**Kick-off: camera quadcopter**

A consumer brand wants a ready-to-fly radio-controlled quadcopter with a camera, for beginners who fly in parks and gardens. We make it under contract, 100,000 a year. It sells as a cheap product for its size, so price decides wherever flight and safety allow.

**Flight**
- 7 minutes of ordinary flight per charge.
- Full lift of at least 1.4 times its own weight on a half-full pack.
- Lifts a 100 g payload in place of the supplied camera.
- Holds its height with the stick released.
- Flown from the brand's existing 2.4 GHz transmitter, out to 60 m. The pilot must be able to tell nose from tail.

**Size and mass**
- Within 550 x 550 mm and 220 mm high, propellers fitted.
- Under 700 g flying, without payload.

**Must fit**
- The brand's flight pack: 7.4 V, 2,000 mAh, 85 x 35 x 18 mm, length within 2 mm either way, 105 g. It is charged outside the craft and changed without tools.
- A 2 MP camera recording to a microSD card, set by hand anywhere from level to 35 degrees down.
- Propeller guards, sold later as an extra. The craft must look complete without them.

**Use**
- Dry weather, grass and dust; about 100 flights in a season.
- Survives a 5 g landing.
- Owners change a propeller without tools, and a motor with a small screwdriver and no soldering.
- With the power switch off, no rotor may run, even if one motor's control has failed.

**Making it**
We are a plastics moulder with hand assembly lines. Moulds with side actions cost us money and cycle time, so keep them few. Line workers have screwdrivers and simple presses, and no robots.

## Design

**What has to be lifted**

Mass comes first, because everything else follows from it. The pack alone is 105 g, and I budget 610 g for the whole craft. In hover each rotor lifts 0.61 x 9.81 / 4 = 1.5 N. I size the structure for 3 N per rotor, and for 30 N on the crown in a 5 g landing.

The 550 mm limit leaves room for large, slow propellers. The ideal hover power of a 240 mm disc at 1.5 N is T^1.5 / √(2ρA) = 5.5 W. A 140 mm propeller straight on a small motor would save the gears, but needs 240/140 = 1.7 times the power and cuts a 7 minute flight to about 4. Going up to 265 mm would fill the envelope and save a tenth of the power, but it lengthens every arm. I take 240 mm on a 260 mm rotor square: 20 mm between tips and 500 mm overall.

With blade losses I expect 23 mN m at 3,400 rpm in hover, or 8.2 W at the shaft. Lift goes with speed squared, so 4,300 rpm gives 1.5 x (4,300/3,400)² = 2.4 N per rotor, 1.6 times the craft's weight, at about 38 mN m.

Brushless motors would drive these propellers directly and last longer, but each needs its own controller. For 100 flights, some 12 hours, a cheap brushed motor should do. The one I choose gives 8 mN m at 28,000 rpm and 5 A on 7.4 V. Through 11 and 62 teeth, 5.64 to 1, at 94% efficiency, that is 42 mN m at about 4,900 rpm. At 4 to 1 the same 38 mN m would take 38 / (4 x 0.94) = 10 mN m from the motor, a quarter over its rating.

**One pod, four times**

The gear centres must stay at 18.35 mm, so one polycarbonate holder carries both the motor and the rotor shaft. Polycarbonate also keeps its stiffness beside a hot can. The 3 mm stainless shaft stands still in a 26 mm sleeve, and the acetal wheel turns round it on two 3 x 6 x 2.5 mm bearings, 21 mm apart between centres. 

Lift takes its own path: from the propeller into a third bearing pressed into it, then a collar, a 1.2 mm cross pin, the shaft, and the shaft's head under the sleeve. The pin sees 3 N / (2 x 1.13 mm²) = 1.3 MPa. The holder's three ears push up against bosses in the upper shell, so the screws carry none of the lift.

To change a propeller, the owner pulls off the spinner, gives the collar a quarter turn, lifts it off and draws the pin. A hexagon nut would need a tool.

**The body**

Separate arms on a centre box would need joints and more handling. I make the body as two X-shaped ABS shells, 306 mm across with 1.4 mm walls, which are structure, cover and wiring duct in one. At the arm's window, 66 mm from the rotor, 3 N bends the arm by 198 N mm. The upper shell's two side walls alone, about 15 mm high there, offer 2 x 1.4 x 15² / 6 = 105 mm³, so the stress is about 2 MPa. ABS stands some 40, so moulding and handling set the wall.

The upper shell's windows and gills are formed where the two mould halves shut on each other, so it needs no slides. The lower shell has one slide, for the battery doorway. The hinge pin lies in slots open upward and downward that meet end to end, which saves two more. The door has two slides and the leg one.

Legs moulded into the shell would make a deep mould, and one broken leg would scrap the shell. Mine are separate polypropylene channels, two screws each. The feet stand on a square of about 211 mm and leave over 40 mm under the camera at full tilt. In an even 5 g landing each leg takes 7.5 N. With that load on the foot's outer edge, levering about the pad's outer end, the inner screw sees at most 7.5 x 77 / 25.5 = 23 N.

**Pack, boards and wires**

The pack slides in from the rear between guides 37 mm apart. A 7 mm foam pad at each end takes up the 2 mm tolerance. The door stays on its hinge and closes with a sprung latch; I estimate 4.5 N to free it. The mated plug lies on top of the pack and rides out with it on a loop of lead. A screwed plate grips the craft's end, so no pull reaches the solder.

A tray over the pack carries the 60 x 54 mm main board, with receiver, gyro and a barometer under open-cell foam, out of the rotor wash. The slide switch feeds the logic, the lights and the camera, but not the motors. Master transistors pass current to the motors only while the processor runs, in series with each motor's own transistor, so with the switch off one failed motor transistor cannot start a rotor.

A 1.6 mm pair runs along each arm under a clip, past a comb beside the motor, to a small socket board. Each motor has a keyed plug there. Neighbouring boards have their poles swapped, so identical motors turn opposite ways. Thin pairs feed red lights in front and green behind.

The camera mount slides into rails under the belly, on a foam pad that damps it. One screw squeezes the tilt joint.

**Making and assembling**

At this volume every plastic piece is injection moulded. The pinions are hobbed brass, and the shafts are headed from wire, cross-drilled and ground. Motors, bearings, connectors, pack and camera module are bought.

Drives are built on the bench and screwed into the upper shell. Lights, boards and tray go into the lower shell. Guard blanks are pegged on, the shells are closed, the motors are plugged in from below and the cups screwed on. Pack, door, legs, propellers and camera follow. To replace a motor, the owner takes off the propeller and the cup and pulls the plug. A driver reaches the two motor screws through the dome, one of them by way of a hole in the wheel.

**Against the brief**

- Size: met, 500 x 500 x 198 mm.
- Mass: 610 g budgeted against the 700 g limit; the pieces' masses must be added up and the craft weighed.
- Flight time: 14.8 Wh at 85 W, using 70% of the pack, gives 7.3 minutes. To be tested, with little in hand.
- Lift: 1.6 times the weight by estimate; to be tested.
- Payload: about 1.4 to 1 with 100 g aboard; to be tested. An owner's camera needs its own bracket for the mount's ear.
- Height hold, and 60 m range with the brand's transmitter: to be tested.
- Nose from tail: told by the light colours; visibility in sunlight to be tested, and if it fails, the front legs need another colour.
- Pack fit and change: met without tools. The 35 mm pack has 37 mm between the guides, and its length tolerance leaves each foam pad about 4 to 6 mm.
- Camera: met, stops at level and 40 degrees.
- Propeller change: met.
- Motor change: met at nominal sizes, with a small screwdriver and no soldering. The screw under the wheel must rise 2.5 mm, and its 4 mm head meets the wheel's rim after 0.9 mm. With the propeller off, the wheel can lift 2 mm more before it meets the lintels over the pod's windows, which leaves 0.4 mm. A screw at its upper limit of 4.24 mm takes 0.24 mm of that, so the tolerances of holder, wheel and shell must be shown to fit in the rest. Lintels half a millimetre lower would stop the screw 0.1 mm short.
- Switch off: met by the circuit.
- Guards: the sockets are there, closed by blanks, but no guard is in the model yet, so its fit and strength must be worked out. Fitting guards means undoing the twelve shell screws.
- 5 g landing: to be tested, above all on one leg.
- 100 flights: to be tested.
- Dry weather, grass and dust: to be tested, as the pods are open for cooling.
- Volume and tooling: few slides, met with four among all the moulds. 100,000 a year isn't shown until mould cavities and line time are worked out. Boards and leads must come in ready soldered, as the line has only screwdrivers and presses.
- Price: not costed; pieces, moulds and line time must be priced before release.

Some weak spots stay open. Each motor sheds about 85 / 4 - 8.2 = 13 W in hover with no heat sink, so it runs hot and wants a rest between packs. An owner with a second pack won't wait, and a motor that burns out in the air can drop the craft on someone. So the processor must reckon each motor's heat from its current. The circuit measures that, but the software isn't part of this design yet. When any motor nears its limit, the craft must refuse a start, and in flight come down by itself while the pilot still steers. The processor must save the reckoning every few seconds, so that a change of pack doesn't wipe it. Only time switched on counts as rest, so the craft may ask for a wait that it no longer needs. The limit and the rates of heating and cooling must be set by test before release. If a motor reaches its limit within 7 minutes, it needs a heat sink or a larger motor in its place. The gears' contact ratio is 1.48 and falls to 1.29 if the wheel runs 0.1 mm out. And 74 tapping screws are a lot of hand work, though they come in only two lengths.

design.py (build123d, millimetres) builds the pieces and their assembly, and ends with product, the parts list, where each made piece names the folder of its shop programs. Its other words: bodies: what moves as one, the first standing still; joins: how the copies of a body hold; joints: a tree, each at 0 in the pose drawn; after: joints that move first; holds_by: the pair that keeps a setting, or hand, or load; stops: copies that meet at the end of a range; couples: gears, screws, belts and cables; cables: drawn only; order: each copy with the way it comes from, and how far; show: about six seconds of the product at work; comes_out: pulls right out; limbs: a latch, tab or flap that bends as part of its piece; carries: the load of its use; yearly: how many are made in a year; spec: the ratings, loads, sizes and flows of such a product; drives: what moves each axis; tools: tool points with their payload; balances: it walks, flies, swims or balances. Part 1 of 3:

FILE: design.py
"""The nose is toward -y and the battery door toward +y. Heights count from the seam between the shells. Along an arm, u runs out from
the middle of the craft and v across it. Pieces of an arm are built with x as u, those of a pod about the rotor axis."""

import functools
import math

from build123d import *


# ---- Layout
SPAN = 260  # rotor axis to rotor axis
ARM = SPAN / math.sqrt(2)
SEAM = 138  # above the floor
ARM_ANGLES = (225, 315, 45, 135)  # front left, front right, rear right, rear left
BLADE_ANGLES = (100, 109, 144, 137)
SPIN = (1, -1, 1, -1)  # 1: anticlockwise from above; diagonal rotors turn alike
VOLTS, MOTOR_AMPS = 7.4, 5

# ---- Moulding and screws
WALL = 1.4  # shells
THIN = 1.2  # covers and ribs
DRAFT = 0.7
SHUT_OFF = 2  # draft of openings, where steel shuts on steel
PLAY = 0.2
SCREW_D, SCREW_SHORT, SCREW_LONG = 2, 6, 8  # tapping screws for plastics
PILOT, CLEAR, BOSS, HEAD_ROOM = 1.6, 2.3, 4.4, 4.4
SEAT = 1.5  # plastic under a screw's head
TUBE = 7  # posts that take a sunk screw

# ---- Hull: 1 is the upper half, -1 the lower
PROFILE = {  # (distance from the middle, height or depth)
    1: [(0, 34.5), (30, 31.5), (55, 27), (80, 23), (110, 18.5), (135, 15.8), (147, 17), (160, 23), (170, 26), (178, 26.5)],
    -1: [(0, 30), (30, 29), (55, 26), (80, 22), (110, 17), (132, 13), (147, 8.3), (160, 7.3), (178, 7)],
}
RIM = [(39.5, 39.5), (53, 30), (75, 23.5), (100, 19), (125, 15), (143, 13.5), (157, 15), (170, 18), (183, 21)]  # (u, v), from the waist out
CREASE = {  # (u, v) where the flank meets the crown or the belly
    1: [(21, 21), (38, 11.5), (67, 8), (96, 7), (123, 6), (143, 5), (157, 6), (170, 7), (183, 8)],
    -1: [(26, 26), (42, 15), (68, 8), (97, 5), (123, 4), (143, 4), (157, 6), (170, 8), (183, 10)],
}
CREASE_SLOPE = {1: 30, -1: 20}
RIM_SLOPE, FULLNESS = 88, 0.62
POD_R, POD_TOP, POD_BOTTOM = 23, 27.5, -8
POD = {1: [(POD_R, 0), (22.5, 8), (21, 15), (18, 22.5), (13.5, POD_TOP)], -1: [(POD_R, 0), (22.3, 3.5), (20.3, 6.5), (17, -POD_BOTTOM)]}

# ---- Upper shell
HUB_HOLE = 12
POD_WINDOWS, POD_WINDOW_ARC, POD_WINDOW_R, POD_WINDOW_SILL, POD_WINDOW_HEAD = (47, -47, 112, -112), 42, 17, 13, 20  # under this head the wheel can lift 2 mm, to let a motor screw out
ACCESS_HOLE = 4  # over each motor screw
NECK_GILLS = [(150, 8.5, 9.5), (154.5, 8.5, 10), (159, 8.5, 11)]  # (u, v of the upper end, z of the lower end)
NECK_GILL_SKEW = 18
ROOT_GILL_U, ROOT_GILL_PITCH, ROOT_GILLS, ROOT_GILL_V, ROOT_GILL_Z = 75, 3.4, 4, 17, 7
GILL = 1.2
NECK_LINE_U, NECK_LINE, NECK_LINE_DEPTH = 140.5, 0.6, 0.3
DISC_U, DISC_D, DISC_TILT, DISC_DEPTH = 147, 7.5, 14, 0.3
DIMPLE_U, DIMPLE_R = 132, 2.5
WINDOW_U, WINDOW_LENGTH, WINDOW_WIDTH, WINDOW_PROUD = 118, 6.5, 18, 0.5  # the triangular arm window, before its corners are rounded
WINDOW_SEAT, WINDOW_CURVE = 11.5, 17
SOCKET_ARC, SOCKET_HIGH, BLANK_TONGUE, BLANK_TAB = 122, 5, 2, (10, 2)  # socket for a propeller guard; tab: wide, proud
BLANK_PEG, BLANK_PEG_LENGTH, BLANK_PEG_ANGLE = 2, 3, 40
POD_SCREW_R = 19.2
SHELL_SCREWS = [(70.5, 10), (142, 3)]  # (u, z where the two posts meet)
NECK_SLOPE = 17  # the belly rises toward the pod under the outer post
TIP_SCREW_U = ARM + POD_SCREW_R

# ---- Drive
MODULE, PINION_TEETH, GEAR_TEETH, SHIFT, GEAR_SHIFT, BACKLASH, PRESSURE_ANGLE = 0.5, 11, 62, 0.3, -0.1, 0.1, 20
CENTRES = MODULE * ((PINION_TEETH + GEAR_TEETH) / 2 + SHIFT + GEAR_SHIFT)  # contact ratio 1.48, and 1.29 where the wheel runs 0.1 out
MOTOR_U = ARM - CENTRES
MOTOR_D, MOTOR_FLATS, MOTOR_LENGTH, MOTOR_CAP, MOTOR_TAGS = 20.1, 15.1, 27, 5, 3
MOTOR_SHAFT, MOTOR_SHAFT_OUT, MOTOR_BOSS, MOTOR_BOSS_HIGH, MOTOR_HOLES, MOTOR_TAG_X = 2, 9, 6.1, 1.6, 12.4, 6.6
MOTOR_Z, MOTOR_SCREW_LENGTH = 10, 4
PINION_Z, PINION_WIDTH, PINION_BORE, MOTOR_KNURL = 13.3, 5.5, 2, 2.02
GEAR_Z, GEAR_WIDTH, GEAR_RIM_R, GEAR_WEB, GEAR_HOLES, GEAR_HOLE_D, GEAR_HOLE_R = 14, 4, 13.5, 1.4, 6, 5, 11.2  # a driver reaches the motor's screw through the holes
HUB_D, HUB_DRIVE_D, HUB_FLATS, HUB_TOP, HUB_BORE, HUB_PLAY = 10, 9.2, 8.2, 37.5, 5, 0.1
BEARING_BORE, BEARING_D, BEARING_WIDTH, BEARING_RACE, BEARING_PRESS = 3, 6, 2.5, 4, 0.05  # MR63ZZ
SHAFT_D, SHAFT_HEAD, SHAFT_HEAD_HIGH, SHAFT_TOP = 2.99, 5, 1, 47
SLEEVE_D, SLEEVE_BORE, SLEEVE_BOTTOM, SLEEVE_NOSE = 6.4, 2.97, -12, 4.2
HOLDER_Z, HOLDER_ARM, HOLDER_SKIRT, HOLDER_RIB, HOLDER_RIB_TOP = 4.5, 4.4, 2, 1.5, 12.4
PINION_WAY = 7.2  # the motor comes out with its pinion on
POCKET_PLAY, CRUSH_RIB, CRUSH_RIB_HIGH, CRUSH_RIB_ANGLE, CRUSH = 0.25, 1.4, 3, 30, 0.04  # four ribs centre the motor's can without play
HOLDER_EAR_ANGLE, HOLDER_EAR_U = 80, 151
HOLDER_EAR_TRIM = 0.25  # the tips of the side ears are cut back to clear the pod's wall
HOLDER_EARS = [(HOLDER_EAR_U - ARM, 0), *((POD_SCREW_R * math.cos(math.radians(HOLDER_EAR_ANGLE)), s * POD_SCREW_R * math.sin(math.radians(HOLDER_EAR_ANGLE))) for s in (1, -1))]

# ---- Propeller and its lock
PROP_D, PROP_TIP_R, PROP_EDGE, PROP_CAMBER = 240, 3, 0.7, 0.05
PROP_HUB_D, PROP_BOTTOM, PROP_TOP, PROP_PARTING, PROP_DRAFT = 17.5, 30, 41.5, 35, 1.5
BLADE = [  # radius, leading edge ahead, trailing edge behind, their heights, thickness
    (5, 6, 6, 38.2, 32.5, 3), (13, 9, 9.5, 38.7, 31.5, 2.7), (24, 11.7, 12.3, 39.3, 30.7, 2.4), (33, 12.7, 13.7, 39.7, 30.6, 2.1), (121, 6.5, 6.8, 39.4, 36.8, 1.2),
]
BLADE_STATIONS = 19
CHORD_SHARES = [0, 0.1, 0.25, 0.5, 0.75, 1]
SPIGOT_D, SPIGOT_HIGH, SPIGOT_ARC, SPIGOT_WINDOW = 14.2, 2.6, 90, 1.4
SPINNER = [(8.3, 0), (8, 3), (6.6, 8), (4.5, 13), (2.1, 17.3), (0, 18.5)]
SPINNER_WALL, SPINNER_KEY = 1.1, 1
BEAD, BEAD_R, BEAD_Z, BEAD_ARC = 0.25, 0.6, 0.9, 40  # the spinner's snap
THRUST_Z, END_FLOAT = PROP_TOP - BEARING_WIDTH, 0.4
PIN_D, PIN_LENGTH = 1.2, 8
COLLAR_D, COLLAR_FLOOR, COLLAR_HIGH, COLLAR_NOSE = 10.4, 1.8, 4.4, 0.6
COLLAR_GRIP, PIP_ANGLE, PIP_CLICK, PIP_RAMP = 1.4, 18, 0.3, 25
COLLAR_Z = PROP_TOP + END_FLOAT + COLLAR_NOSE
PIN_Z = COLLAR_Z + COLLAR_FLOOR + PIN_D / 2

# ---- Motor cup: outlines are two circles, (u, radius) each
CUP_TOP, CUP_BOTTOM = -9, -24
CUP_RIM = [(157, 11), (ARM, 15.5)]
CUP_BASE = [(164, 9.5), (179, 10)]
CUP_SCREWS = [(150, 0), (ARM + 9, 7.5), (ARM + 9, -7.5)]
CUP_SLOTS, CUP_SLOT, CUP_SLOT_DEPTH, CUP_VENTS, CUP_VENT = (164, 170, 176), 3, 8, (162, 171, 180), (5, 7)
CUP_HOLE_U, CUP_HOLE = 193.5, 3.5

# ---- Motor's plug: a Molex Nano-Fit socket hangs from a small board through the pod's floor; places count from the board's middle
MOTOR_HOLE_PLAY, MOTOR_LEAD_D, COMB_U, COMB_V, COMB_DEEP = 1, 1.6, 164, 10.7, 3.5  # the comb keeps the arm's pair out of the motor's way
SOCKET_BOARD, SOCKET_BOARD_AT, SOCKET_SCREWS = (17, 14, 1), (183, 11.5), [(-5.7, -3), (5.7, 0.5)]
SOCKET_PADS, MOTOR_SOCKET_V = [(-4.5, 4), (0, 4)], -4.5
MOTOR_LOOP_R = 4.6  # the motor's own pair lies in a loop in the cup, whose slack lets the plug come straight out
NANO, NANO_MATED, NANO_SHROUD, NANO_PITCH, NANO_PIN_HOLE, NANO_PEG_HOLE, NANO_PEG_V = (5.94, 3.48, 9.2), 15.5, (5.2, 2.86), 2.5, 1.2, 1.3, 1.34

# ---- Lights
LENS_U, LENS_LENGTH, LENS_WIDTH, LENS_SEAT, LENS_FLANGE, LENS_TILT = 113, 44, 16, -7, 1, 9
LENS_WALL = 1.4
LENS = [(1, 0), (0.97, 4), (0.92, 8.3), (0.8, 11.8), (0.58, 13.8)]  # (share of the full oval, depth)
LIGHT_BOARD, LIGHT_PINS, LIGHT_PIN_D, LIGHT_PIN_HOLE = (50, 9, 1), 46, 1.5, 1.7
LIGHT_PAD_U, LIGHT_PAD_V = 95, 2
LIGHT_Z = LENS_SEAT + LENS_FLANGE
CLIP_U, CLIP_SCREW_V, CLIP_WIDTH, CLIP_ARCH, CLIP_ARCH_HIGH = 104, 11.8, 5, (4.6, 8.4), 3
CLIP_Z = LIGHT_Z + LIGHT_BOARD[2]

# ---- Legs
PAD_Z, PAD = -28, [(64, 10.5), (80, 8)]
LEG_SCREWS, LEG_PEG_V, LEG_PEG = (61.5, 78.5), 6.3, 2
LEG_WALL, LEG_PLATE = 1.7, 3
LEG = [(PAD_Z, 87, 6), (-47, 107, 4.6), (-65, 121.5, 3.9), (-83, 133, 3.5), (-101, 142, 3.3), (-118, 148.5, 3.2), (-134, 153, 3.2)]  # (z, u of the nose, half its width)
LEG_BACK = [(62, PAD_Z), (76, -43), (104, -67), (124, -91), (136, -114), (143, -SEAM)]  # (u, z) of the open side
LEG_FLARE, LEG_FLUTE = 8, 0.6
FOOT_U, SOLE = 149.5, 1.5
FOOT_ARCH = (12.1, 8.6)  # half width and height of the foot at its open side
FOOT = [(14.5, 0), (13.7, 3), (11, 7), (7, 10), (2.5, 11.5)]

# ---- Lower shell
BAY_WIDTH, BAY_FRONT, BAY_REAR, BAY_BOTTOM, BAY_TOP, BAY_LEAN, BAY_CORNER = 48, -45.5, 49, -44, -6, 8, 4
VENTS = [(75, 14.5, 7), (80.5, 14, 6), (86, 13.5, 5), (91.5, 13, 3.5)]  # (u, v, length)
VENT, VENT_SKEW = 2, 30
VENT_PANEL, VENT_PANEL_DEPTH = [(72, 12.7), (93.5, 11.2), (95.5, 16), (68, 21.8)], 0.3  # (u, v) of the sunk panel round the vents
RIM_TABS, RIM_TAB_HIGH, RIM_TAB_DEEP = [(100, 19), (125, 15)], 3, 2.5  # (u, v of the rim)
BATTERY, BATTERY_Y, BATTERY_Z, BATTERY_SWELL = (35, 85, 18), (BAY_FRONT + BAY_REAR) / 2, -38.7, 0.8
GUIDE_X, GUIDE_TOP, GUIDE_FLARE, RUNNER_X = BATTERY[0] / 2 + 1, -30, (1.7, 9), 6.5  # flare: out, along
BATTERY_PAD, BATTERY_PAD_UP = (30, 12, 7), 10.5  # foam at each end of the pack, squeezed by a quarter; its middle above the door's hinge
TRAY, TRAY_Z, TRAY_SCREWS, TRAY_SLOTS, TRAY_SLOT = (66, 60, 1.5), -10, (60, 54), 5, (27, 5)
TRAY_RIB_X, TRAY_RIB_LENGTH, TRAY_SLOT_PITCH, TRAY_PILOT = 16, 48, 10, 14
BOARD, BOARD_Z, BOARD_SCREWS, BOARD_CORNER, BOARD_HOLE = (60, 54, 1.6), TRAY_Z + 9, (48, 44), 2, 2.2
BAROMETER, FOAM, TAPE, TAPE_WINDOW = (0, -2.5), (11, 11, 5), 1.5, 5
MOTOR_PAD_X, MOTOR_PAD_Y = 27, {1: (10, 15), -1: (5, 0)}  # (plus, minus) of the rear and of the front motors
LEAD_PAD_Y = 22
AERIAL, AERIAL_D, AERIAL_LENGTH, AERIAL_HOLE = (17, -24), 1, 28, 0.6  # a quarter wave at 2.4 GHz
PH_PITCH, PH_DEEP, PH_HIGH, PH_PIN_HOLE = 2, 4.5, 6, 0.8  # JST PH connectors
LIGHT_CONNECTORS, SWITCH_CONNECTOR = [(25, -13.5), (25, -7.5), (17, 22), (10, 22)], (-14, -23)  # one light socket for each arm
PLUG, PLUG_AT, PLUG_POLES = (16, 13, 7), (-8.4, 8), 6.5  # each half of the red HXT 3.5 mm battery plug
BALANCE_PLUG, BALANCE_AT = (10, 7.5, 4), (3.7, 12)  # JST XH, three pins at 2.5 mm
LEAD_D, LEAD_X, LEAD_PLATE_Y, LEAD_PLATE, LEAD_SCREW_X = 2.4, 3, 30, (26, 5.5), 9.5
LEAD_PLATE_Z, LEAD_GRIP = TRAY_Z + 5.2, 0.8 * LEAD_D
SWITCH_X, SWITCH_Y, SWITCH_Z, SWITCH_BOARD, SWITCH_SCREWS = -39, -7, -18, (10, 45, 1.6), 38
SWITCH, SWITCH_LEVER, SWITCH_TRAVEL, SWITCH_PINS, SWITCH_PIN_HOLE = (12.7, 6.9, 8), (4, 3, 4), 4, 4.7, 1.6
SOCKET_Y, HARNESS_Y = 10, 2.5  # the camera's socket, and the pads of the lead to the main board
JACK, JACK_BUSH, JACK_PITCH, JACK_PIN_HOLE = (7, 7, 10), (5, 2.5), 2.5, 1  # upright socket for a 2.5 mm jack
JACK_PIN, JACK_GRIP = (2.5, 11.5), (7, 16)  # its plug: diameter and length of each

# ---- Battery door
DOOR_WIDTH, DOOR_HIGH, DOOR_CORNER, KNUCKLE_R, KNUCKLE = 39, 32, 4, 2.5, 5
DOOR_PIN_D, DOOR_PIN_LENGTH, DOOR_PIN_KNURL, KNUCKLE_BORE, DOOR_SWING = 1.5, 47, 1.6, 1.52, 180
HINGE_STEP_X = 21.4  # inside this the shell carries the pin from below, outside it holds it from above
LATCH_WIDTH, LATCH_DEEP, LATCH_HIGH, LATCH_LEAF, LATCH_BARB = 11, 12, 7, 1.4, 1.8  # the barb stands 1.1 behind the frame, and about 4.5 N free it
LATCH_TAB, LATCH_STROKE, LATCH_TURN = 16, 1.7, 8.5  # the thumb tab lands on the door at the end of its stroke
LATCH_CATCH, LATCH_BACK, LATCH_TIP = KNUCKLE_R - WALL - 0.35, 0.35, KNUCKLE_R + 4  # the barb leans back, to swing clear of the frame
SCOOP_WIDTH, SCOOP_HIGH = 15, 6  # for the thumb, over the latch
LEAN = math.radians(BAY_LEAN)
HINGE_Z = BAY_BOTTOM + KNUCKLE_R
HINGE_Y = BAY_REAR + KNUCKLE_R * (math.tan(LEAN) - 1 / math.cos(LEAN))
LATCH_TOP = DOOR_HIGH - 0.4
DOORWAY_TOP = HINGE_Z + DOOR_HIGH * math.cos(LEAN) + 0.1

# ---- Camera
MOUNT, MOUNT_Z, MOUNT_DRAFT = (26, 28, 2), -46, 0.55
MOUNT_PAD = (20, 22, 1.5)  # foam, squeezed by a third: it presses the mount on the rails' lips and damps it
RAIL_LIP, RAIL_LENGTH, RAIL_Z = 2.5, 24, MOUNT_Z - MOUNT[2] / 2 + 0.1
MOUNT_TONGUE, MOUNT_BARB_Y, MOUNT_BARB = (11, 19, 1.7), -29, 1.1  # the barb's depth in the floor; about 4.5 N free it
MOUNT_ROOM = 0.25  # between the barb and the edge that it drops behind
MOUNT_STOP = (0, MOUNT[1] / 2 + BOSS / 2 + 0.1)
TILT_Z, EAR_R, EAR, FORK, TILT_SCREW, TILT_SCREW_LENGTH = -56, 5, 3.6, 1.8, 3, 12
TILT_RANGE = 40  # from level downward
CAMERA, CAMERA_DROP, CAMERA_CORNER, CAMERA_LENS, CAMERA_LEAD = (30, 44, 24), 8, 6, 10, 2
CAMERA_MID = -CAMERA_DROP - CAMERA[2] / 2
CAMERA_SCREWS, CAMERA_BOARD, CAMERA_BOARD_Z, CARD_SLOT = [(-3, -14.5), (13, -14.5)], (27, 28, 1), -27, (12, 1.6)


# ---------------------------------------------------------------- Features that many pieces share
def slope(angle):
    return math.tan(math.radians(angle))


def peg(d, z0, z1, draft=DRAFT):
    """A round post or hole, d across at z0, that widens toward z1."""
    base = Plane((0, 0, z0), z_dir=(0, 0, math.copysign(1, z1 - z0)))
    high = abs(z1 - z0)
    return Solid.make_cone(d / 2, d / 2 + high * slope(draft), high, base) if draft else Solid.make_cylinder(d / 2, high, base)


def pilot(mouth, floor):
    """The hole for a tapping screw."""
    return peg(PILOT + 0.05, mouth, floor, -0.6)


def drafted(outline, z0, z1, draft=DRAFT):
    """A prism that has the outline at z0 and widens toward z1, or narrows if the draft is negative."""
    rim = outline.face().outer_wire()
    if draft > 0:
        rim, z0, z1 = rim.offset_2d(abs(z1 - z0) * slope(draft), Kind.INTERSECTION), z1, z0
    base = Face(rim).moved(Location((0, 0, z0)))
    way = Vector(0, 0, z1 - z0)
    base = base if base.normal_at().dot(way) > 0 else -base
    return Solid.extrude_taper(base, way, abs(draft)) if draft else Solid.extrude(base, way)


def patch(x0, x1, y0, y1, corner=0):
    with BuildSketch() as outline:
        with Locations(((x0 + x1) / 2, (y0 + y1) / 2)):
            if corner:
                RectangleRounded(abs(x1 - x0), abs(y1 - y0), corner)
            else:
                Rectangle(abs(x1 - x0), abs(y1 - y0))
    return outline.sketch


def rib(x0, x1, y0, y1, z0, z1, draft=DRAFT, corner=0):
    return drafted(patch(x0, x1, y0, y1, corner), z0, z1, draft)


def egg(circles, less=0):
    """Two circles on the x axis and their tangents."""
    (a, ra), (b, rb) = ((u, r - less) for u, r in circles)
    c = (ra - rb) / (b - a)
    s = math.sqrt(1 - c * c)
    with BuildSketch() as outline:
        with BuildLine():
            tail = ThreePointArc((a + ra * c, ra * s), (a - ra, 0), (a + ra * c, -ra * s))
            head = ThreePointArc((b + rb * c, -rb * s), (b + rb, 0), (b + rb * c, rb * s))
            Line(tail @ 1, head @ 0)
            Line(head @ 1, tail @ 0)
        make_face()
    return outline.sketch


def sector(r0, r1, arc):
    with BuildSketch() as outline:
        with BuildLine():
            inner, outer = CenterArc((0, 0), r0, -arc / 2, arc), CenterArc((0, 0), r1, -arc / 2, arc)
            Line(inner @ 0, outer @ 0)
            Line(inner @ 1, outer @ 1)
        make_face()
    return outline.sketch


def polar(r, angle):
    return r * math.cos(math.radians(angle)), r * math.sin(math.radians(angle))


def inset(points, wall):
    """The points of a curve, moved to its right by the wall."""
    ways = [(Vector(points[min(k + 1, len(points) - 1)]) - Vector(points[max(k - 1, 0)])).normalized() for k in range(len(points))]
    return [(p[0] + wall * way.Y, p[1] - wall * way.X) for p, way in zip(points, ways)]


def arms():
    return PolarLocations(0, len(ARM_ANGLES), min(ARM_ANGLES))


def on_arms(shapes):
    return [shape.rotate(Axis.Z, angle) for angle in ARM_ANGLES for shape in shapes]


def both_sides(shapes):
    return [*shapes, *(shape.mirror(Plane.XZ) for shape in shapes)]


# ---------------------------------------------------------------- Hull
def height(side, r):
    """Height of the crown, or depth of the belly, at r from the middle."""
    line = PROFILE[side]
    curve = Edge.make_spline([Vector(p) for p in line], [Vector(1, 0), Vector(1, 0)])
    return curve.find_intersection_points(Axis((r, 0, 0), (0, 1, 0)))[0].Y if r < line[-1][0] else line[-1][1]


def flank(side, wall):
    """The hollow side from one pod through the waist to the next pod."""
    rows = list(zip(RIM, CREASE[side]))
    up, over = (Vector(1, 0).rotate(Axis.Z, angle) for angle in (RIM_SLOPE, CREASE_SLOPE[side]))
    sections = []
    for rim, crease in [(r[::-1], c[::-1]) for r, c in rows[:0:-1]] + rows:
        inward = Vector(crease) - Vector(rim)
        top = Vector(inward.length, height(side, math.hypot(*crease)))
        knee = up * (top.cross(over).Z / up.cross(over).Z)
        shoulder = Edge.make_bezier(Vector(0, 0), knee * FULLNESS, top + (knee - top) * FULLNESS, top)
        line = [(up * -4, up), *((shoulder @ (k / 5), shoulder % (k / 5)) for k in range(6)), (top + over * 4, over), (top + over * 8, over)]
        line = [p + Vector(way.Y, -way.X) * wall for p, way in line]
        points = [Vector(rim) + inward.normalized() * p.X + Vector(0, 0, side * p.Y) for p in line]
        sections.append(Wire([Edge.make_spline(points, parameters=list(range(len(points))))]))
    return Shell.make_loft(sections)


def pod(side, wall=0):
    """The dome over a drive or the bowl under it; with a wall, the room inside."""
    line = [(r, side * z) for r, z in inset(POD[side], -wall)]
    line[0], line[-1] = (line[0][0], -side * wall), (line[-1][0], side * (POD[side][-1][1] - wall))
    with BuildPart() as body:
        with BuildSketch(Plane.XZ):
            with BuildLine():
                Spline(line)
                Polyline(line[-1], (0, line[-1][1]), (0, line[0][1]), line[0])
            make_face()
        revolve()
    return body.part.solid().rotate(Axis.Z, 180)


@functools.cache
def hull(side, wall=0):
    """One half of the X: a shallow dome trimmed by four flanks, with a pod at each end. With a wall, the room inside."""
    line = [(r, side * z) for r, z in [(0, PROFILE[side][0][1] - wall), *inset(PROFILE[side], wall)[1:]]]
    with BuildPart() as body:
        with BuildSketch(Plane.XZ):
            with BuildLine():
                Spline(line, tangents=[(1, 0), (1, 0)])
                Polyline(line[-1], (line[-1][0], -side * wall), (0, -side * wall), line[0])
            make_face()
        revolve()
        for face in on_arms([flank(side, wall)]):
            split(bisect_by=face, keep=Keep.BOTTOM if side > 0 else Keep.TOP)
        with arms(), Locations((ARM, 0)):
            add(pod(side, wall))
    return body.part


# ---------------------------------------------------------------- Upper shell and what sits in it
def window_outline(more=0):
    with BuildSketch() as outline:
        Polygon((WINDOW_U, -WINDOW_WIDTH / 2), (WINDOW_U + WINDOW_LENGTH, 0), (WINDOW_U, WINDOW_WIDTH / 2), align=None)
        fillet(outline.vertices(), 1)
        if more:
            offset(amount=more)
    return outline.sketch


@functools.cache
def upper_openings():
    """Windows, gills and holes of one arm."""
    sky = PROFILE[1][0][1]
    at_pod = Pos(ARM, 0)
    pod_window = drafted(sector(POD_WINDOW_R, POD_R + 2, POD_WINDOW_ARC), POD_WINDOW_SILL, sky, SHUT_OFF)
    gill = lambda z: rib(-GILL / 2, GILL / 2, 0, 8, z, z + 14, SHUT_OFF)
    return [
        *(at_pod * Rot(Z=angle) * pod_window for angle in POD_WINDOWS),
        *both_sides([Pos(u, v) * Rot(Z=NECK_GILL_SKEW) * gill(z) for u, v, z in NECK_GILLS]),
        *both_sides([Pos(ROOT_GILL_U + k * ROOT_GILL_PITCH, ROOT_GILL_V - k / 2) * gill(ROOT_GILL_Z) for k in range(ROOT_GILLS)]),
        at_pod * peg(HUB_HOLE, POD_TOP - 3, sky),
        *(Pos(MOTOR_U + s * MOTOR_HOLES / 2, 0) * peg(ACCESS_HOLE, POD_WINDOW_HEAD - 1, sky) for s in (1, -1)),
        drafted(window_outline(), WINDOW_SEAT - 1, sky),
    ]


def guard_socket():
    return Pos(ARM, 0) * drafted(sector(POD_R - 2, POD_R + 2, SOCKET_ARC), SOCKET_HIGH, -1, SHUT_OFF)


def upper_room():
    """The inside of the upper shell, with its bosses, the lintels over the pod windows and the seats of the arm windows."""
    sky, ear_top = PROFILE[1][0][1], HOLDER_Z + SEAT
    in_line = [*SHELL_SCREWS, (HOLDER_EAR_U, ear_top)]
    at_rim = [(TIP_SCREW_U, 0, BLANK_TONGUE), *((ARM + x, y, ear_top) for x, y in HOLDER_EARS[1:])]
    bosses = [*((u, 0, z, height(1, u) - 2) for u, z in in_line), *((*at, POD_WINDOW_SILL) for at in at_rim)]  # (u, v, mouth and floor of the hole)
    ties = [(0, BLANK_TONGUE + SOCKET_HIGH), (HOLDER_EAR_ANGLE, ear_top + 1), (-HOLDER_EAR_ANGLE, ear_top + 1)]
    lintel = drafted(sector(POD_WINDOW_R - THIN, POD_WINDOW_R + 1, POD_WINDOW_ARC - 2), POD_WINDOW_HEAD, sky)
    in_pod = [*(Rot(Z=angle) * rib(POD_SCREW_R, POD_R, -1.6, 1.6, z, sky) for angle, z in ties), *(Rot(Z=angle) * lintel for angle in POD_WINDOWS)]
    with BuildPart() as room:
        add(hull(1, WALL))
        with arms():
            add([*(Pos(u, v) * peg(BOSS, z, sky) for u, v, z, _ in bosses), *(Pos(ARM, 0) * shape for shape in in_pod), drafted(window_outline(THIN), WINDOW_SEAT, sky)], mode=Mode.SUBTRACT)
            add([guard_socket(), *(Pos(u, v) * pilot(z - 1, floor) for u, v, z, floor in bosses)])
    return room.part


def upper_skin():
    disc = Pos(DISC_U, 0, height(1, DISC_U) - DISC_DEPTH) * Rot(Y=-DISC_TILT) * peg(DISC_D, 0, 2, 2 * DISC_TILT)
    dimple = Pos(DIMPLE_U, 0, height(1, DIMPLE_U) + DIMPLE_R - DISC_DEPTH) * Rot(X=90) * Solid.make_sphere(DIMPLE_R)
    with BuildPart() as skin:
        add(hull(1))
        with arms():
            add([*upper_openings(), disc, dimple, neck_groove()], mode=Mode.SUBTRACT)
    return skin.part


def make_upper_shell():
    with BuildPart() as shell:
        add(upper_skin())
        add(upper_room(), mode=Mode.SUBTRACT)
    return shell.part


def neck_groove():
    """The shallow line across the arm, where the pod begins."""
    across = Plane.YZ.offset(NECK_LINE_U - NECK_LINE / 2)
    skin = hull(1).rotate(Axis.Z, -min(ARM_ANGLES))
    rays = [Axis(across.origin + Vector(0, 0, 0.5), Vector(0, 1, 0).rotate(Axis.X, angle)) for angle in range(0, 181, 15)]
    hits = [max((p for p, _ in skin.find_intersection_points(ray)), key=lambda p: (p - ray.position).dot(ray.direction)) for ray in rays]
    line = inset([(p.Y, p.Z) for p in hits], -NECK_LINE_DEPTH)
    with BuildPart() as groove:
        with BuildSketch(across):
            with BuildLine():
                Spline(line)
                Polyline(line[-1], (-POD_R, line[-1][1]), (-POD_R, POD_TOP), (POD_R, POD_TOP), (POD_R, line[0][1]), line[0])
            make_face()
        extrude(amount=NECK_LINE)
    return groove.part.solid()


def make_arm_window():
    top = height(1, WINDOW_U + 2) + WINDOW_PROUD
    with BuildPart() as window:
        add(drafted(window_outline(-0.05), WINDOW_SEAT, top + 1, -DRAFT))
        with Locations((WINDOW_U + 2, 0, top - WINDOW_CURVE)):
            Cylinder(WINDOW_CURVE, 4 * WINDOW_LENGTH, rotation=(0, 98, 0), mode=Mode.INTERSECT)
        add(drafted(window_outline(THIN), WINDOW_SEAT, WINDOW_SEAT - 1, 0))  # flange
        add(rib(WINDOW_U + 1.3, WINDOW_U + 3.3, -2.5, 2.5, top - 2, WINDOW_SEAT - 2, corner=0.8), mode=Mode.SUBTRACT)
    return window.part


def make_guard_blank():
    """Shuts the socket in the pod's end while no guard is fitted. Two pegs seat it on the lower shell."""
    high, (tab, proud) = SOCKET_HIGH - 0.1, BLANK_TAB
    with BuildPart() as blank:
        add(drafted(sector(POD_R - 1.5, POD_R, SOCKET_ARC - 1), 0, high, -SHUT_OFF))
        add(rib(POD_R - 1.2, POD_R + proud, -tab / 2, tab / 2, 0, high - 1, -SHUT_OFF, corner=0.8))
        add(drafted(sector(POD_SCREW_R - 2.2, POD_R - 0.8, 2 * BLANK_PEG_ANGLE + 14), 0, BLANK_TONGUE, 0))
        with Locations(*(polar(POD_SCREW_R, s * BLANK_PEG_ANGLE) for s in (1, -1))):
            add([peg(BLANK_PEG, 0, 0.5 - BLANK_PEG_LENGTH, 0), peg(BLANK_PEG, 0.5 - BLANK_PEG_LENGTH, -BLANK_PEG_LENGTH, -30)])
        with Locations((POD_SCREW_R, 0)):
            Hole(CLEAR / 2)
    return blank.part


# ---------------------------------------------------------------- Lower shell and what sits in it
def bay(wall=0):
    with BuildPart() as box:
        side = wall * (1 / math.cos(LEAN) - math.tan(LEAN))
        add(rib(side - BAY_WIDTH / 2, BAY_WIDTH / 2 - side, BAY_FRONT + side, BAY_REAR - side, BAY_BOTTOM + wall, BAY_TOP, BAY_LEAN, BAY_CORNER - side))
        fillet(box.faces().sort_by(Axis.Z)[0].edges(), KNUCKLE_R - wall)
    return box.part


@functools.cache
def lower_body(wall=0):
    """The lower hull with the battery bay, the pads of the legs and the seats of the motor cups."""
    with BuildPart() as body:
        add(hull(-1, wall))
        add(bay(wall))
        with arms():
            add([drafted(egg(PAD, wall), PAD_Z + wall, PAD_Z / 2, 6), drafted(egg(CUP_RIM, wall), CUP_TOP + wall, CUP_TOP / 4, 6)])
    return body.part


def oval(more, z0, z1):
    """The lens's outline, more wider all round at z0, with draft toward z1."""
    grow = abs(z1 - z0) * slope(DRAFT)
    rings = [Wire.make_ellipse(LENS_LENGTH / 2 + more + g, LENS_WIDTH / 2 + more + g, Plane((LENS_U, 0, z))) for z, g in ((z0, 0), (z1, grow))]
    return Solid.make_loft(rings, ruled=True)


def motor_outline(more):
    with BuildSketch() as outline:
        Circle(MOTOR_D / 2 + more)
        Rectangle(2 * MOTOR_D, MOTOR_FLATS + 2 * more, mode=Mode.INTERSECT)
    return outline.sketch


def hinge_slots(way):
    """Bearings of the door's pin. A slot that is open upward (1) and one that is open downward (-1) meet end to end, so that they need no slides."""
    r = (DOOR_PIN_D + PLAY) / 2
    with BuildPart() as slot:
        with BuildSketch(Plane.YZ.offset(DOOR_WIDTH / 2) * Pos(HINGE_Y, HINGE_Z) * Rot(Z=90 * way)):
            add(egg([(0, r), (KNUCKLE, r + KNUCKLE * slope(SHUT_OFF))]))
        extrude(amount=2 * KNUCKLE)
        split(bisect_by=Plane(Pos(HINGE_STEP_X, 0, HINGE_Z) * Rot(Y=90 + SHUT_OFF)), keep=Keep.BOTTOM if way > 0 else Keep.TOP)
    return [slot.part, slot.part.mirror(Plane.YZ)]


@functools.cache
def lower_openings():
    """Vents and holes that are formed from below."""
    deep = BAY_BOTTOM - 6
    vents = [Pos(u, v) * Rot(Z=VENT_SKEW) * rib(-VENT / 2, VENT / 2, 0, length, -5, -26, SHUT_OFF, corner=0.9) for u, v, length in VENTS]
    sunk = [Pos(u, 0) * peg(HEAD_ROOM, z - SEAT, deep) for u, z in [*SHELL_SCREWS, (TIP_SCREW_U, 0)]]
    long, wide, jack = SWITCH[0] / 2 + PLAY, SWITCH[1] / 2 + PLAY, JACK[0] / 2 + PLAY
    return [
        *on_arms([*both_sides(vents), *sunk, oval(PLAY / 2, LENS_SEAT + 0.5, PAD_Z + 2)]),
        Pos(SWITCH_X, SWITCH_Y) * rib(-wide, wide, -long, long, SWITCH_Z - 3, deep),
        Pos(SWITCH_X, SOCKET_Y) * rib(-jack, jack, -jack, jack, SWITCH_Z - 4, deep),
        *hinge_slots(-1),
    ]


def door_face(z, depth=0):
    """The y of the door's outer face at a height, or of a plane so deep behind it."""
    return BAY_REAR + (z - BAY_BOTTOM) * math.tan(LEAN) - depth / math.cos(LEAN)


def behind_door(more, top, half):
    """What lies outside the door's inner face and round its hinge, begun further in by more at the hinge and by a third of it at the face."""
    face = lambda z: door_face(z, WALL + more / 3)
    y, lug, deep = HINGE_Y - KNUCKLE_R - more, HINGE_Z + KNUCKLE_R + more, BAY_BOTTOM - 20
    with BuildPart() as space:
        with BuildSketch(Plane.YZ):
            Polygon((y, deep), (ARM, deep), (ARM, top), (face(top), top), (face(lug), lug + 0.1), (y, lug), align=None)
        extrude(amount=half, both=True)
    return space.part


def doorway():
    """The opening of the battery door and the thumb scoop over it, run on toward +y as far as the slide that forms them."""
    wide = DOOR_WIDTH / 2 + PLAY
    outward = lambda half, top, corner: drafted(patch(-half, half, -top, -BAY_BOTTOM + 10, corner), HINGE_Y - KNUCKLE_R - 1, ARM, 0.6).rotate(Axis.X, -90)
    with BuildPart() as scoop:
        add(outward(SCOOP_WIDTH / 2, DOORWAY_TOP + SCOOP_HIGH, SCOOP_HIGH - 1))
        split(bisect_by=Plane(Pos(0, BAY_REAR, BAY_BOTTOM) * Rot(X=-90 - BAY_LEAN)), keep=Keep.TOP)
    with BuildPart() as opening:
        add(outward(wide, DOORWAY_TOP, DOOR_CORNER + PLAY))
        add(behind_door(0.35, 0, BAY_WIDTH), mode=Mode.INTERSECT)
        add(scoop.part)
    return opening.part


def rail_window(side):
    return rib(side * (MOUNT[0] / 2 - RAIL_LIP), side * (MOUNT[0] + PLAY) / 2, -RAIL_LENGTH / 2, RAIL_LENGTH / 2, RAIL_Z, BAY_BOTTOM + WALL + 0.5, SHUT_OFF)


def battery_guide():
    """Its rear end flares out beyond the doorway's edge."""
    (out, along), front, rear = GUIDE_FLARE, BAY_FRONT - 9, HINGE_Y - KNUCKLE_R + 0.5
    line = [(GUIDE_X, front), (GUIDE_X, rear - along), (GUIDE_X + out, rear)]
    with BuildSketch() as outline:
        Polygon(*((x + 1, y) for x, y in line), *line[::-1], align=None)
    return drafted(outline.sketch, GUIDE_TOP, BAY_BOTTOM - 6, 0.55)


def wire_comb():
    """A cross rib beside the motor, whose notch grips the arm's pair one above the other."""
    half = (MOTOR_LEAD_D - 0.1) / 2
    with BuildPart() as comb:
        add(rib(COMB_U - 0.5, COMB_U + 0.5, COMB_V - half - 1.1, POD_R, 0, CUP_TOP, 0.55))
        add(rib(COMB_U - 1, COMB_U + 1, COMB_V - half, COMB_V + half, -COMB_DEEP, 1), mode=Mode.SUBTRACT)
    return comb.part


SOCKET_BOSSES = [(SOCKET_BOARD_AT[0] + u, SOCKET_BOARD_AT[1] + v) for u, v in SOCKET_SCREWS]
LOWER_BOSSES = [  # (u, v, top, depth of the hole)
    *((u, 0, PAD_Z + 7, SCREW_LONG) for u in LEG_SCREWS), *((u, v, CUP_TOP + 6.5, SCREW_LONG) for u, v in CUP_SCREWS),
    *((CLIP_U, s * CLIP_SCREW_V, CLIP_Z, SCREW_SHORT) for s in (1, -1)), *((u, v, 0, SCREW_SHORT + 1) for u, v in SOCKET_BOSSES),
]
MIDDLE_BOSSES = [*((x * TRAY_SCREWS[0] / 2, y * TRAY_SCREWS[1] / 2, TRAY_Z) for x in (1, -1) for y in (1, -1)), *((SWITCH_X, y * SWITCH_SCREWS / 2, SWITCH_Z) for y in (1, -1))]
BLANK_SEATS = [Pos(ARM, 0) * Rot(Z=s * BLANK_PEG_ANGLE) * Pos(POD_SCREW_R, 0) for s in (1, -1)]


def lower_room():
    """The inside of the lower shell, with its bosses, ribs, lens collars, battery guides and door frame."""
    deep = BAY_BOTTOM - 6
    in_arm = [
        *(Pos(u, v) * peg(BOSS, z, deep) for u, v, z, _ in LOWER_BOSSES),
        Pos(ARM, 0) * peg(SLEEVE_D + 3.2, CUP_TOP + 4, deep),
        oval(THIN + 0.1, LENS_SEAT, deep),
        Pos(TIP_SCREW_U, 0) * rib(-TUBE / 2, POD_R, -TUBE / 2, TUBE / 2, 0, CUP_TOP, corner=3),
        *(at * rib(-BOSS / 2, POD_R, -BOSS / 2, BOSS / 2, 0, CUP_TOP, corner=2) for at in BLANK_SEATS),
        *both_sides([rib(u - 0.5, u + 0.5, v - WALL - RIM_TAB_DEEP, POD_R, 0, deep, 0.5) for u, v in RIM_TABS]),
        wire_comb(),
    ]
    guides = [battery_guide(), battery_guide().mirror(Plane.YZ)]
    runners = [rib(s * RUNNER_X, s * (RUNNER_X + 1), BAY_FRONT - 9, HINGE_Y - KNUCKLE_R - 1.5, BATTERY_Z, deep) for s in (1, -1)]
    frame = [behind_door(0.15, *size) for size in ((DOORWAY_TOP + 2, DOOR_WIDTH / 2 + 2.5), (DOORWAY_TOP + SCOOP_HIGH + WALL, SCOOP_WIDTH / 2 + WALL), (HINGE_Z + KNUCKLE_R + 0.3, BAY_WIDTH / 2))]
    with BuildPart() as room:
        add(lower_body(WALL))
        add([*on_arms(in_arm), *(Pos(x, y) * peg(BOSS, z, deep) for x, y, z in MIDDLE_BOSSES), *guides, *runners, *frame], mode=Mode.SUBTRACT)
    return room.part


def lower_posts():
    """What stands above the seam: posts for the shell screws, and tabs that locate the upper shell."""
    inner, outer = (Pos(u, 0) * peg(TUBE, z + 1, floor) for (u, z), floor in zip(SHELL_SCREWS, (PAD_Z + 0.5, CUP_TOP - WALL)))
    neck = SHELL_SCREWS[1][0]
    with BuildPart() as neck_post:  # its foot lies within the sloping floor all round
        add(outer)
        split(bisect_by=Plane(Pos(neck, 0, WALL / 2 - height(-1, neck)) * Rot(Y=-NECK_SLOPE)), keep=Keep.TOP)
    tabs = [rib(u - 0.5, u + 0.5, v - WALL - RIM_TAB_DEEP, v - WALL - 0.45, 0, RIM_TAB_HIGH, -1) for u, v in RIM_TABS]
    return on_arms([inner, neck_post.part, *both_sides(tabs)])


def lower_holes():
    """Holes that are formed from above."""
    u, v, half = SOCKET_BOARD_AT[0], SOCKET_BOARD_AT[1] + MOTOR_SOCKET_V, NANO[0] / 2 + PLAY
    in_arm = [
        *(Pos(u, v) * peg(PILOT - 0.1, z - deep, z + 1, 0.6) for u, v, z, deep in LOWER_BOSSES),
        *(Pos(u, 0) * peg(CLEAR, z - SEAT, z + 2, 0) for u, z in [*SHELL_SCREWS, (TIP_SCREW_U, 0)]),
        *(Pos(u, 0) * peg(BOSS + PLAY, z, z + 2, 10) for u, z in SHELL_SCREWS),  # pilot for the upper shell's boss
        *(Pos(SHELL_SCREWS[0][0], s * LEG_PEG_V) * peg(LEG_PEG + PLAY, PAD_Z - 1, PAD_Z + 3, 0) for s in (1, -1)),
        *(at * peg(BLANK_PEG + PLAY / 2, -BLANK_PEG_LENGTH - 1.5, 1) for at in BLANK_SEATS),
        Pos(ARM, 0) * peg(SLEEVE_D + 3 * PLAY, CUP_TOP - 1, CUP_TOP + 5),
        Pos(MOTOR_U, 0) * drafted(motor_outline(MOTOR_HOLE_PLAY), CUP_TOP - 1, CUP_TOP + 4),
        Pos(u, v) * rib(-half, half, -NANO[1] / 2 - PLAY, NANO[1] / 2 + NANO_SHROUD[1] + PLAY, CUP_TOP - 1, CUP_TOP + 5),
    ]
    catch = rib(-MOUNT_TONGUE[0] / 2 - PLAY, MOUNT_TONGUE[0] / 2 + PLAY, MOUNT_BARB_Y - MOUNT_ROOM, MOUNT_BARB_Y + 3.7, BAY_BOTTOM - 1, BAY_BOTTOM + WALL + 1, 0)
    pilots = [Pos(x, y) * pilot(z + 1, z - (TRAY_PILOT if z == TRAY_Z else SCREW_SHORT)) for x, y, z in MIDDLE_BOSSES]
    return [*on_arms(in_arm), *pilots, catch, rail_window(1), rail_window(-1), *hinge_slots(1)]


def vent_panel():
    """The thin skin that is taken off round one row of vents."""
    with BuildSketch() as outline:
        Polygon(*VENT_PANEL, align=None)
        fillet(outline.vertices(), 1.5)
    with BuildPart() as panel:
        add(drafted(outline.sketch, -2, PAD_Z + 2, SHUT_OFF))
        add(Pos(Z=VENT_PANEL_DEPTH) * hull(-1).rotate(Axis.Z, -min(ARM_ANGLES)), mode=Mode.SUBTRACT)
    return panel.part


def lower_skin():
    """The lower body with the vents' panels, and the rails and the stop of the camera mount."""
    under, inner, outer, half = RAIL_Z - WALL, MOUNT[0] / 2 - RAIL_LIP + 0.15, MOUNT[0] / 2 + PLAY + WALL, RAIL_LENGTH / 2 - 0.2
    with BuildPart() as skin:
        add(lower_body())
        add(on_arms(both_sides([vent_panel()])), mode=Mode.SUBTRACT)
        add([*(rib(s * inner, s * outer, -half, half, under, BAY_BOTTOM + 0.5) for s in (1, -1)), Pos(*MOUNT_STOP) * peg(BOSS, under, BAY_BOTTOM + 0.5)])
    return skin.part


def make_lower_shell():
    with BuildPart() as shell:
        add(lower_skin())
        add(lower_room(), mode=Mode.SUBTRACT)
        add(lower_posts())
        add([*lower_openings(), *lower_holes(), doorway()], mode=Mode.SUBTRACT)
    return shell.part


def cup_body(wall=0):
    rings = [egg(CUP_RIM, wall).face().outer_wire().moved(Pos(Z=CUP_TOP)), egg(CUP_BASE, wall).face().outer_wire().moved(Pos(Z=CUP_BOTTOM + wall))]
    return Solid.make_loft(rings, ruled=True)


def cup_slots():
    return [rib(u - CUP_SLOT / 2, u + CUP_SLOT / 2, -POD_R, POD_R, CUP_TOP - CUP_SLOT_DEPTH, CUP_TOP + 1, SHUT_OFF) for u in CUP_SLOTS]


def cup_scallops(more=0):
    """Niches for the screws' heads, open toward the outside."""
    turns = [180, *(math.degrees(math.atan2(v, u - ARM)) for u, v in CUP_SCREWS[1:])]
    half = HEAD_ROOM / 2 + more
    niche = drafted(egg([(0, half), (8, half + 1)]), CUP_TOP + 1 if more else CUP_TOP - SEAT, CUP_BOTTOM - 1, 1)
    return [Pos(u, v) * Rot(Z=turn) * niche for (u, v), turn in zip(CUP_SCREWS, turns)]


def make_motor_cup():
    with BuildPart() as room:
        add(cup_body(THIN))
        add(cup_scallops(THIN), mode=Mode.SUBTRACT)
    with BuildPart() as cup:
        add(cup_body())
        add(room.part, mode=Mode.SUBTRACT)
        add(cup_scallops() + cup_slots(), mode=Mode.SUBTRACT)
        with Locations(*CUP_SCREWS):
            add(peg(CLEAR, CUP_TOP + 1, CUP_TOP - SEAT - 1, 0), mode=Mode.SUBTRACT)
        with Locations((CUP_HOLE_U, 0)):
            add(peg(CUP_HOLE, CUP_BOTTOM, CUP_TOP, SHUT_OFF), mode=Mode.SUBTRACT)
        with BuildSketch(Plane.XY.offset(CUP_BOTTOM)):  # the outer vents are D-shaped
            with Locations((CUP_VENTS[1], 0)):
                SlotCenterToCenter(CUP_VENTS[2] - CUP_VENTS[0] + CUP_VENT[0] - CUP_VENT[1], CUP_VENT[1])
                with GridLocations(CUP_VENTS[1] - CUP_VENTS[0], 0, 2, 1):
                    Rectangle(CUP_VENTS[1] - CUP_VENTS[0] - CUP_VENT[0], CUP_VENT[1], mode=Mode.SUBTRACT)
        extrude(amount=2 * THIN, mode=Mode.SUBTRACT)
    return cup.part


def lens_body(wall=0):
    rings = []
    for k, (share, depth) in enumerate(LENS):
        tilt = LENS_TILT * min(k / 2, 1)
        rise = wall * (0, 0, 0, 0.6, 1)[k]
        at = Pos(LENS_U, 0, LENS_SEAT - depth + rise) * Rot(Y=-tilt)
        rings.append(Wire.make_ellipse(share * LENS_LENGTH / 2 - wall + rise * 0.7, share * LENS_WIDTH / 2 - wall + rise * 0.7).moved(at))
    return Solid.make_loft(rings)


def make_light_lens():
    with BuildPart() as lens:
        with BuildSketch(Plane.XY.offset(LENS_SEAT)):
            with Locations((LENS_U, 0)):
                Ellipse(LENS_LENGTH / 2 + THIN, LENS_WIDTH / 2 + THIN)
                RectangleRounded(LIGHT_PINS + 3, 5, 2)
                Ellipse(LENS_LENGTH / 2 - LENS_WALL, LENS_WIDTH / 2 - LENS_WALL, mode=Mode.SUBTRACT)
        extrude(amount=LENS_FLANGE)
        add(lens_body().cut(lens_body(LENS_WALL)))
        with Locations((LENS_U, 0)), GridLocations(LIGHT_PINS, 0, 2, 1):
            add(peg(LIGHT_PIN_D, LIGHT_Z, CLIP_Z + 0.6, 0))
        with Locations(Pos(LENS_U, 0, LENS_SEAT - LENS[-1][1] + LENS_WALL - 0.4) * Rot(Y=-LENS_TILT)), GridLocations(2.5, 0, 7, 1):
            Cylinder(0.75, 4, rotation=(90, 0, 0))  # flutes that spread the light
    return lens.part


def clip_arches():
    return both_sides([rib(-CLIP_WIDTH, CLIP_WIDTH, *CLIP_ARCH, -1, CLIP_ARCH_HIGH, -1)])


def make_wire_clip():
    """A saddle that presses the light board on the lens and keeps a motor lead under each arch."""
    (v0, v1), half = CLIP_ARCH, CLIP_WIDTH / 2
    with BuildPart() as clip:
        add(rib(-half, half, -CLIP_SCREW_V - half, CLIP_SCREW_V + half, 0, SEAT, 0, corner=2))
        add(both_sides([rib(0.1 - half, half - 0.1, v0 - THIN, v1 + THIN, SEAT, CLIP_ARCH_HIGH + THIN, -1)]))
        add(clip_arches(), mode=Mode.SUBTRACT)
        with GridLocations(0, 2 * CLIP_SCREW_V, 1, 2):
            Hole(CLEAR / 2)
    return clip.part

# ---------------------------------------------------------------- Leg
def leg_body(wall=0):
    """The leg and its foot, running on behind the open side. With a wall, the channel inside."""
    sections = []
    for k, (z, nose, half) in enumerate(LEG):
        (z0, u0, _), (z1, u1, _) = LEG[max(k - 1, 0)], LEG[min(k + 1, len(LEG) - 1)]
        lean = math.hypot(1, (u1 - u0) / (z1 - z0))
        nose, half = nose - wall * lean - (LEG_FLUTE * lean if wall else 0), half - wall
        flute = 0 if wall else LEG_FLUTE * lean * min(k, 1)
        edge, depth = half * 0.45 * lean, 42
        side = [(nose - edge, half), (nose - edge * 0.25, half * 0.82), (nose, half * 0.55), (nose - flute * 0.7, half * 0.25)]
        points = [Vector(u, v, z) for u, v in [*side, (nose - flute, 0), *((u, -v) for u, v in side[::-1])]]
        back = [Vector(nose - depth, s * (half + (depth - edge) * slope(LEG_FLARE)), z) for s in (1, -1)]
        ways = [(points[0] - back[0]).normalized(), (back[1] - points[-1]).normalized()]
        front = Edge.make_spline(points, [way * edge * 0.8 for way in ways], parameters=list(range(len(points))), scale=False)
        sections.append(Wire([Edge.make_line(back[0], points[0]), front, Edge.make_line(points[-1], back[1]), Edge.make_line(back[1], back[0])]))
    line = [(FOOT_U + r, z - SEAM) for r, z in inset(FOOT, -wall)]
    line[0] = (line[0][0], -SEAM - wall)
    with BuildPart() as body:
        with BuildSketch(Plane.XZ):
            with BuildLine():
                Spline(line)
                Polyline(line[-1], (FOOT_U, line[-1][1]), (FOOT_U, line[0][1]), line[0])
            make_face()
        revolve(axis=Axis((FOOT_U, 0, 0), (0, 0, 1)))
        if wall:  # the hollow is nowhere wider than its mouth
            for u, less in ((FOOT_U - FOOT[0][0], wall - 0.1), (FOOT_U + FOOT[0][0], wall + 0.4)):
                with BuildSketch(Plane.YZ.offset(u) * Pos(0, -SEAM)):
                    Ellipse(*(size - less for size in FOOT_ARCH))
            loft(mode=Mode.INTERSECT)
        add(Solid.make_loft(sections))
    return body.part


def behind_leg():
    with BuildPart() as space:
        with BuildSketch(Plane.XZ):
            with BuildLine():
                edge = Spline(LEG_BACK)
                Polyline(edge @ 1, (LEG_BACK[-1][0] + 8, -SEAM - 30), (0, -SEAM - 30), (0, PAD_Z), edge @ 0)
            make_face()
        extrude(amount=50, both=True)
    return space.part


def make_leg():
    plate = PAD_Z - LEG_PLATE
    with BuildPart() as channel:
        add(leg_body(LEG_WALL))
        split(bisect_by=Plane.XY.offset(plate), keep=Keep.BOTTOM)
        split(bisect_by=Plane(Pos(FOOT_U, 0, SOLE - SEAM) * Rot(Y=-1)), keep=Keep.TOP)
    with BuildPart() as leg:
        add(leg_body())
        add(channel.part, mode=Mode.SUBTRACT)
        add(behind_leg(), mode=Mode.SUBTRACT)
        add(drafted(egg([(LEG_SCREWS[0] + 2, 8.5), (SHELL_SCREWS[0][0], 7)]), plate, PAD_Z, 0))
        with Locations((SHELL_SCREWS[0][0], 0)):
            with GridLocations(0, 2 * LEG_PEG_V, 1, 2):
                add(peg(LEG_PEG, PAD_Z, PAD_Z + 2, -5))
            add(peg(HEAD_ROOM + 0.6, PAD_Z + 1, plate - 1, 0), mode=Mode.SUBTRACT)
        with Locations(*((u, 0) for u in LEG_SCREWS)):
            add(peg(CLEAR, PAD_Z + 1, plate - 1, 0), mode=Mode.SUBTRACT)
    return leg.part


# ---------------------------------------------------------------- Propeller
def blade_section(row):
    """Points of the mean line from the leading to the trailing edge, each with half the thickness there."""
    r, ahead, behind, z0, z1, thick = row
    mean = [Vector(r, ahead - t * (ahead + behind), z0 + t * (z1 - z0) + 4 * PROP_CAMBER * (ahead + behind) * t * (1 - t)) for t in CHORD_SHARES]
    return [(p, Vector(0, 0, (PROP_EDGE + (thick - PROP_EDGE) * 2.6 * math.sqrt(t) * (1 - t)) / 2)) for p, t in zip(mean, CHORD_SHARES)]


def blade_rows():
    """The blade's sizes at even steps along it."""
    rows = []
    for k in range(BLADE_STATIONS):
        r = BLADE[0][0] + (BLADE[-1][0] - BLADE[0][0]) * k / (BLADE_STATIONS - 1)
        inner, outer = next(pair for pair in zip(BLADE, BLADE[1:]) if r <= pair[1][0])
        rows.append([a + (b - a) * (r - inner[0]) / (outer[0] - inner[0]) for a, b in zip(inner, outer)])
    return rows


def blade():
    sections = []
    for row in blade_rows():
        line = blade_section(row)
        upper, lower = (Edge.make_spline([p + half * s for p, half in line], parameters=CHORD_SHARES) for s in (1, -1))
        sections.append(Wire([upper, Edge.make_line(upper @ 1, lower @ 1), lower, Edge.make_line(lower @ 0, upper @ 0)]))
    tip, tip_half = PROP_D / 2, BLADE[-1][1]
    with BuildPart() as body:
        add(Solid.make_loft(sections))
        with BuildSketch():  # the square tip with its round corners
            with Locations((tip, 0)):
                Rectangle(2 * PROP_TIP_R - 0.6, 4 * tip_half)
            with Locations((tip - 10, 0)):
                RectangleRounded(20, 2 * tip_half + 1.2, PROP_TIP_R, mode=Mode.SUBTRACT)
        extrude(amount=PROP_TOP, mode=Mode.SUBTRACT)
    return body.part


def hub_drive(more=0):
    """The gear's hub where its two flats drive the propeller."""
    with BuildPart() as drive:
        add(peg(HUB_DRIVE_D + more, PROP_BOTTOM - 0.3, HUB_TOP, -0.5))
        add(rib(-HUB_D, HUB_D, -(HUB_FLATS + more) / 2, (HUB_FLATS + more) / 2, PROP_BOTTOM - 0.3, HUB_TOP, -0.5), mode=Mode.INTERSECT)
    return drive.part


def bearing_seat(mouth, way):
    """A press fit for an MR63, with its lead-in."""
    seat = BEARING_D - BEARING_PRESS
    return [peg(seat, mouth, mouth + way * BEARING_WIDTH, 0), peg(seat, mouth + way * 0.3, mouth, 30)]


def bead():
    """An arc of round section about +x, that reaches into the spigot's window."""
    with BuildPart() as ring_arc:
        with BuildSketch(Plane.XZ.rotated((0, 0, -BEAD_ARC / 2))):
            with Locations((SPIGOT_D / 2 - BEAD + BEAD_R, BEAD_Z)):
                Circle(BEAD_R)
        revolve(revolution_arc=BEAD_ARC)
    return ring_arc.part


def hub_groove():
    """Cores the hub out from below. Two blades of it run on through the top, and leave a window under each arc of the spigot."""
    roof, lintel = PROP_TOP - SEAT, PROP_TOP + SPIGOT_WINDOW
    with BuildPart() as top:
        add(peg(PROP_HUB_D, roof, lintel, 0))
        with PolarLocations(0, 2, 90):
            add(drafted(sector(HUB_BORE / 2, PROP_HUB_D, BEAD_ARC + 8), roof, lintel, -DRAFT), mode=Mode.SUBTRACT)
    with BuildPart() as groove:
        add(peg(PROP_HUB_D - 2 * THIN - 0.1, PROP_BOTTOM, lintel, -PROP_DRAFT))
        add(peg(HUB_DRIVE_D + 2 * THIN - 0.3, PROP_BOTTOM, lintel, 1), mode=Mode.SUBTRACT)
        add([top.part, rib(-PROP_HUB_D, PROP_HUB_D, -1, 1, PROP_BOTTOM, roof, PROP_DRAFT)], mode=Mode.SUBTRACT)
    return groove.part


@functools.cache
def make_propeller_a():
    """Turns anticlockwise, seen from above."""
    with BuildPart() as spigot:  # two arcs, so that the spinner can spring oval over them
        add(drafted(sector(SPIGOT_D / 2 - THIN, SPIGOT_D / 2, SPIGOT_ARC), 0, SPIGOT_HIGH, 0))
        chamfer(spigot.edges().group_by(Axis.Z)[-1].sort_by(SortBy.LENGTH)[-1], 0.4)
    with BuildPart() as propeller:
        add([peg(PROP_HUB_D, PROP_PARTING, z, -PROP_DRAFT) for z in (PROP_BOTTOM, PROP_TOP)])
        with PolarLocations(0, 2):
            add([blade(), Pos(Z=PROP_TOP) * Rot(Z=90) * spigot.part])
        add([hub_groove(), hub_drive(HUB_PLAY)], mode=Mode.SUBTRACT)  # it slides on to the gear's flats
        # The bearing that takes the lift is pressed in, and so stays with the propeller.
        add([*bearing_seat(PROP_TOP, -1), peg(HUB_BORE, HUB_TOP - 1, PROP_TOP, 0)], mode=Mode.SUBTRACT)  # the lift bears on the outer ring only
    return propeller.part


def make_propeller_b():
    """Turns clockwise."""
    with BuildPart() as propeller:
        add(make_propeller_a().mirror(Plane.XZ))
    return propeller.part


def make_spinner():
    bore = SPIGOT_D / 2
    inside = [(bore, SPIGOT_HIGH + 0.2), *inset(SPINNER, -SPINNER_WALL)[2:-1], (0, SPINNER[-1][1] - 1.5 * SPINNER_WALL)]
    with BuildPart() as key:  # beside each end of the spigot's arcs
        with BuildSketch(Plane.XZ):
            Polygon((bore - 0.7, 0.3), (bore + 0.4, 0.3), (bore + 0.4, 3), (bore - 0.5, 7), (bore - 0.8, 7), align=None)
        extrude(amount=SPINNER_KEY / 2, both=True)
    with BuildPart() as spinner:
        with BuildSketch(Plane.XZ):
            with BuildLine():
                Spline(SPINNER, tangents=[(-0.03, 1), (-1, 0)], tangent_scalars=(1, 1))
                Line(SPINNER[-1], inside[-1])
                Spline(inside)
                Polyline(inside[0], (bore, 0.3), (bore + 0.2, 0), SPINNER[0])
            make_face()
        revolve()
        with PolarLocations(0, 2):
            add([bead(), *both_sides([key.part.rotate(Axis.Z, SPIGOT_ARC / 2 + 6)])])
    return spinner.part


def make_collar():
    """A C that springs open. Its slot passes the cross pin; a quarter turn clicks the pin's ends between ramped pips, where the wall traps them."""
    inner, slot, tip = PIN_LENGTH / 2 + PLAY, PIN_D / 2 + 0.15, PIN_LENGTH / 2 - PIP_CLICK
    foot = inner + PLAY
    run = math.degrees((foot - tip) / slope(PIP_RAMP) / inner)
    with BuildPart() as collar:
        add([peg(COLLAR_D, 0, COLLAR_HIGH, -DRAFT), peg(SLEEVE_NOSE, -COLLAR_NOSE, 0, 45)])  # the nose meets the bearing's inner ring only
        with PolarLocations(COLLAR_D / 2 - 0.4, 6):
            add(peg(COLLAR_GRIP, 0, COLLAR_HIGH - 0.4, -DRAFT))
        add(peg(2 * inner, COLLAR_FLOOR, COLLAR_HIGH, 0), mode=Mode.SUBTRACT)
        with BuildSketch(Plane.XY.offset(COLLAR_FLOOR)):
            for side in (1, -1):
                with PolarLocations(0, 2, side * PIP_ANGLE):
                    Polygon((tip, 0), polar(foot, -run), (foot, 0), polar(foot, run), align=None)
        extrude(amount=COLLAR_HIGH - COLLAR_FLOOR - 0.6)
        Hole((SHAFT_D + PLAY) / 2)
        add(rib(-slot, slot, 0.1 - inner, COLLAR_D, -1, COLLAR_HIGH, 0), mode=Mode.SUBTRACT)
    return collar.part
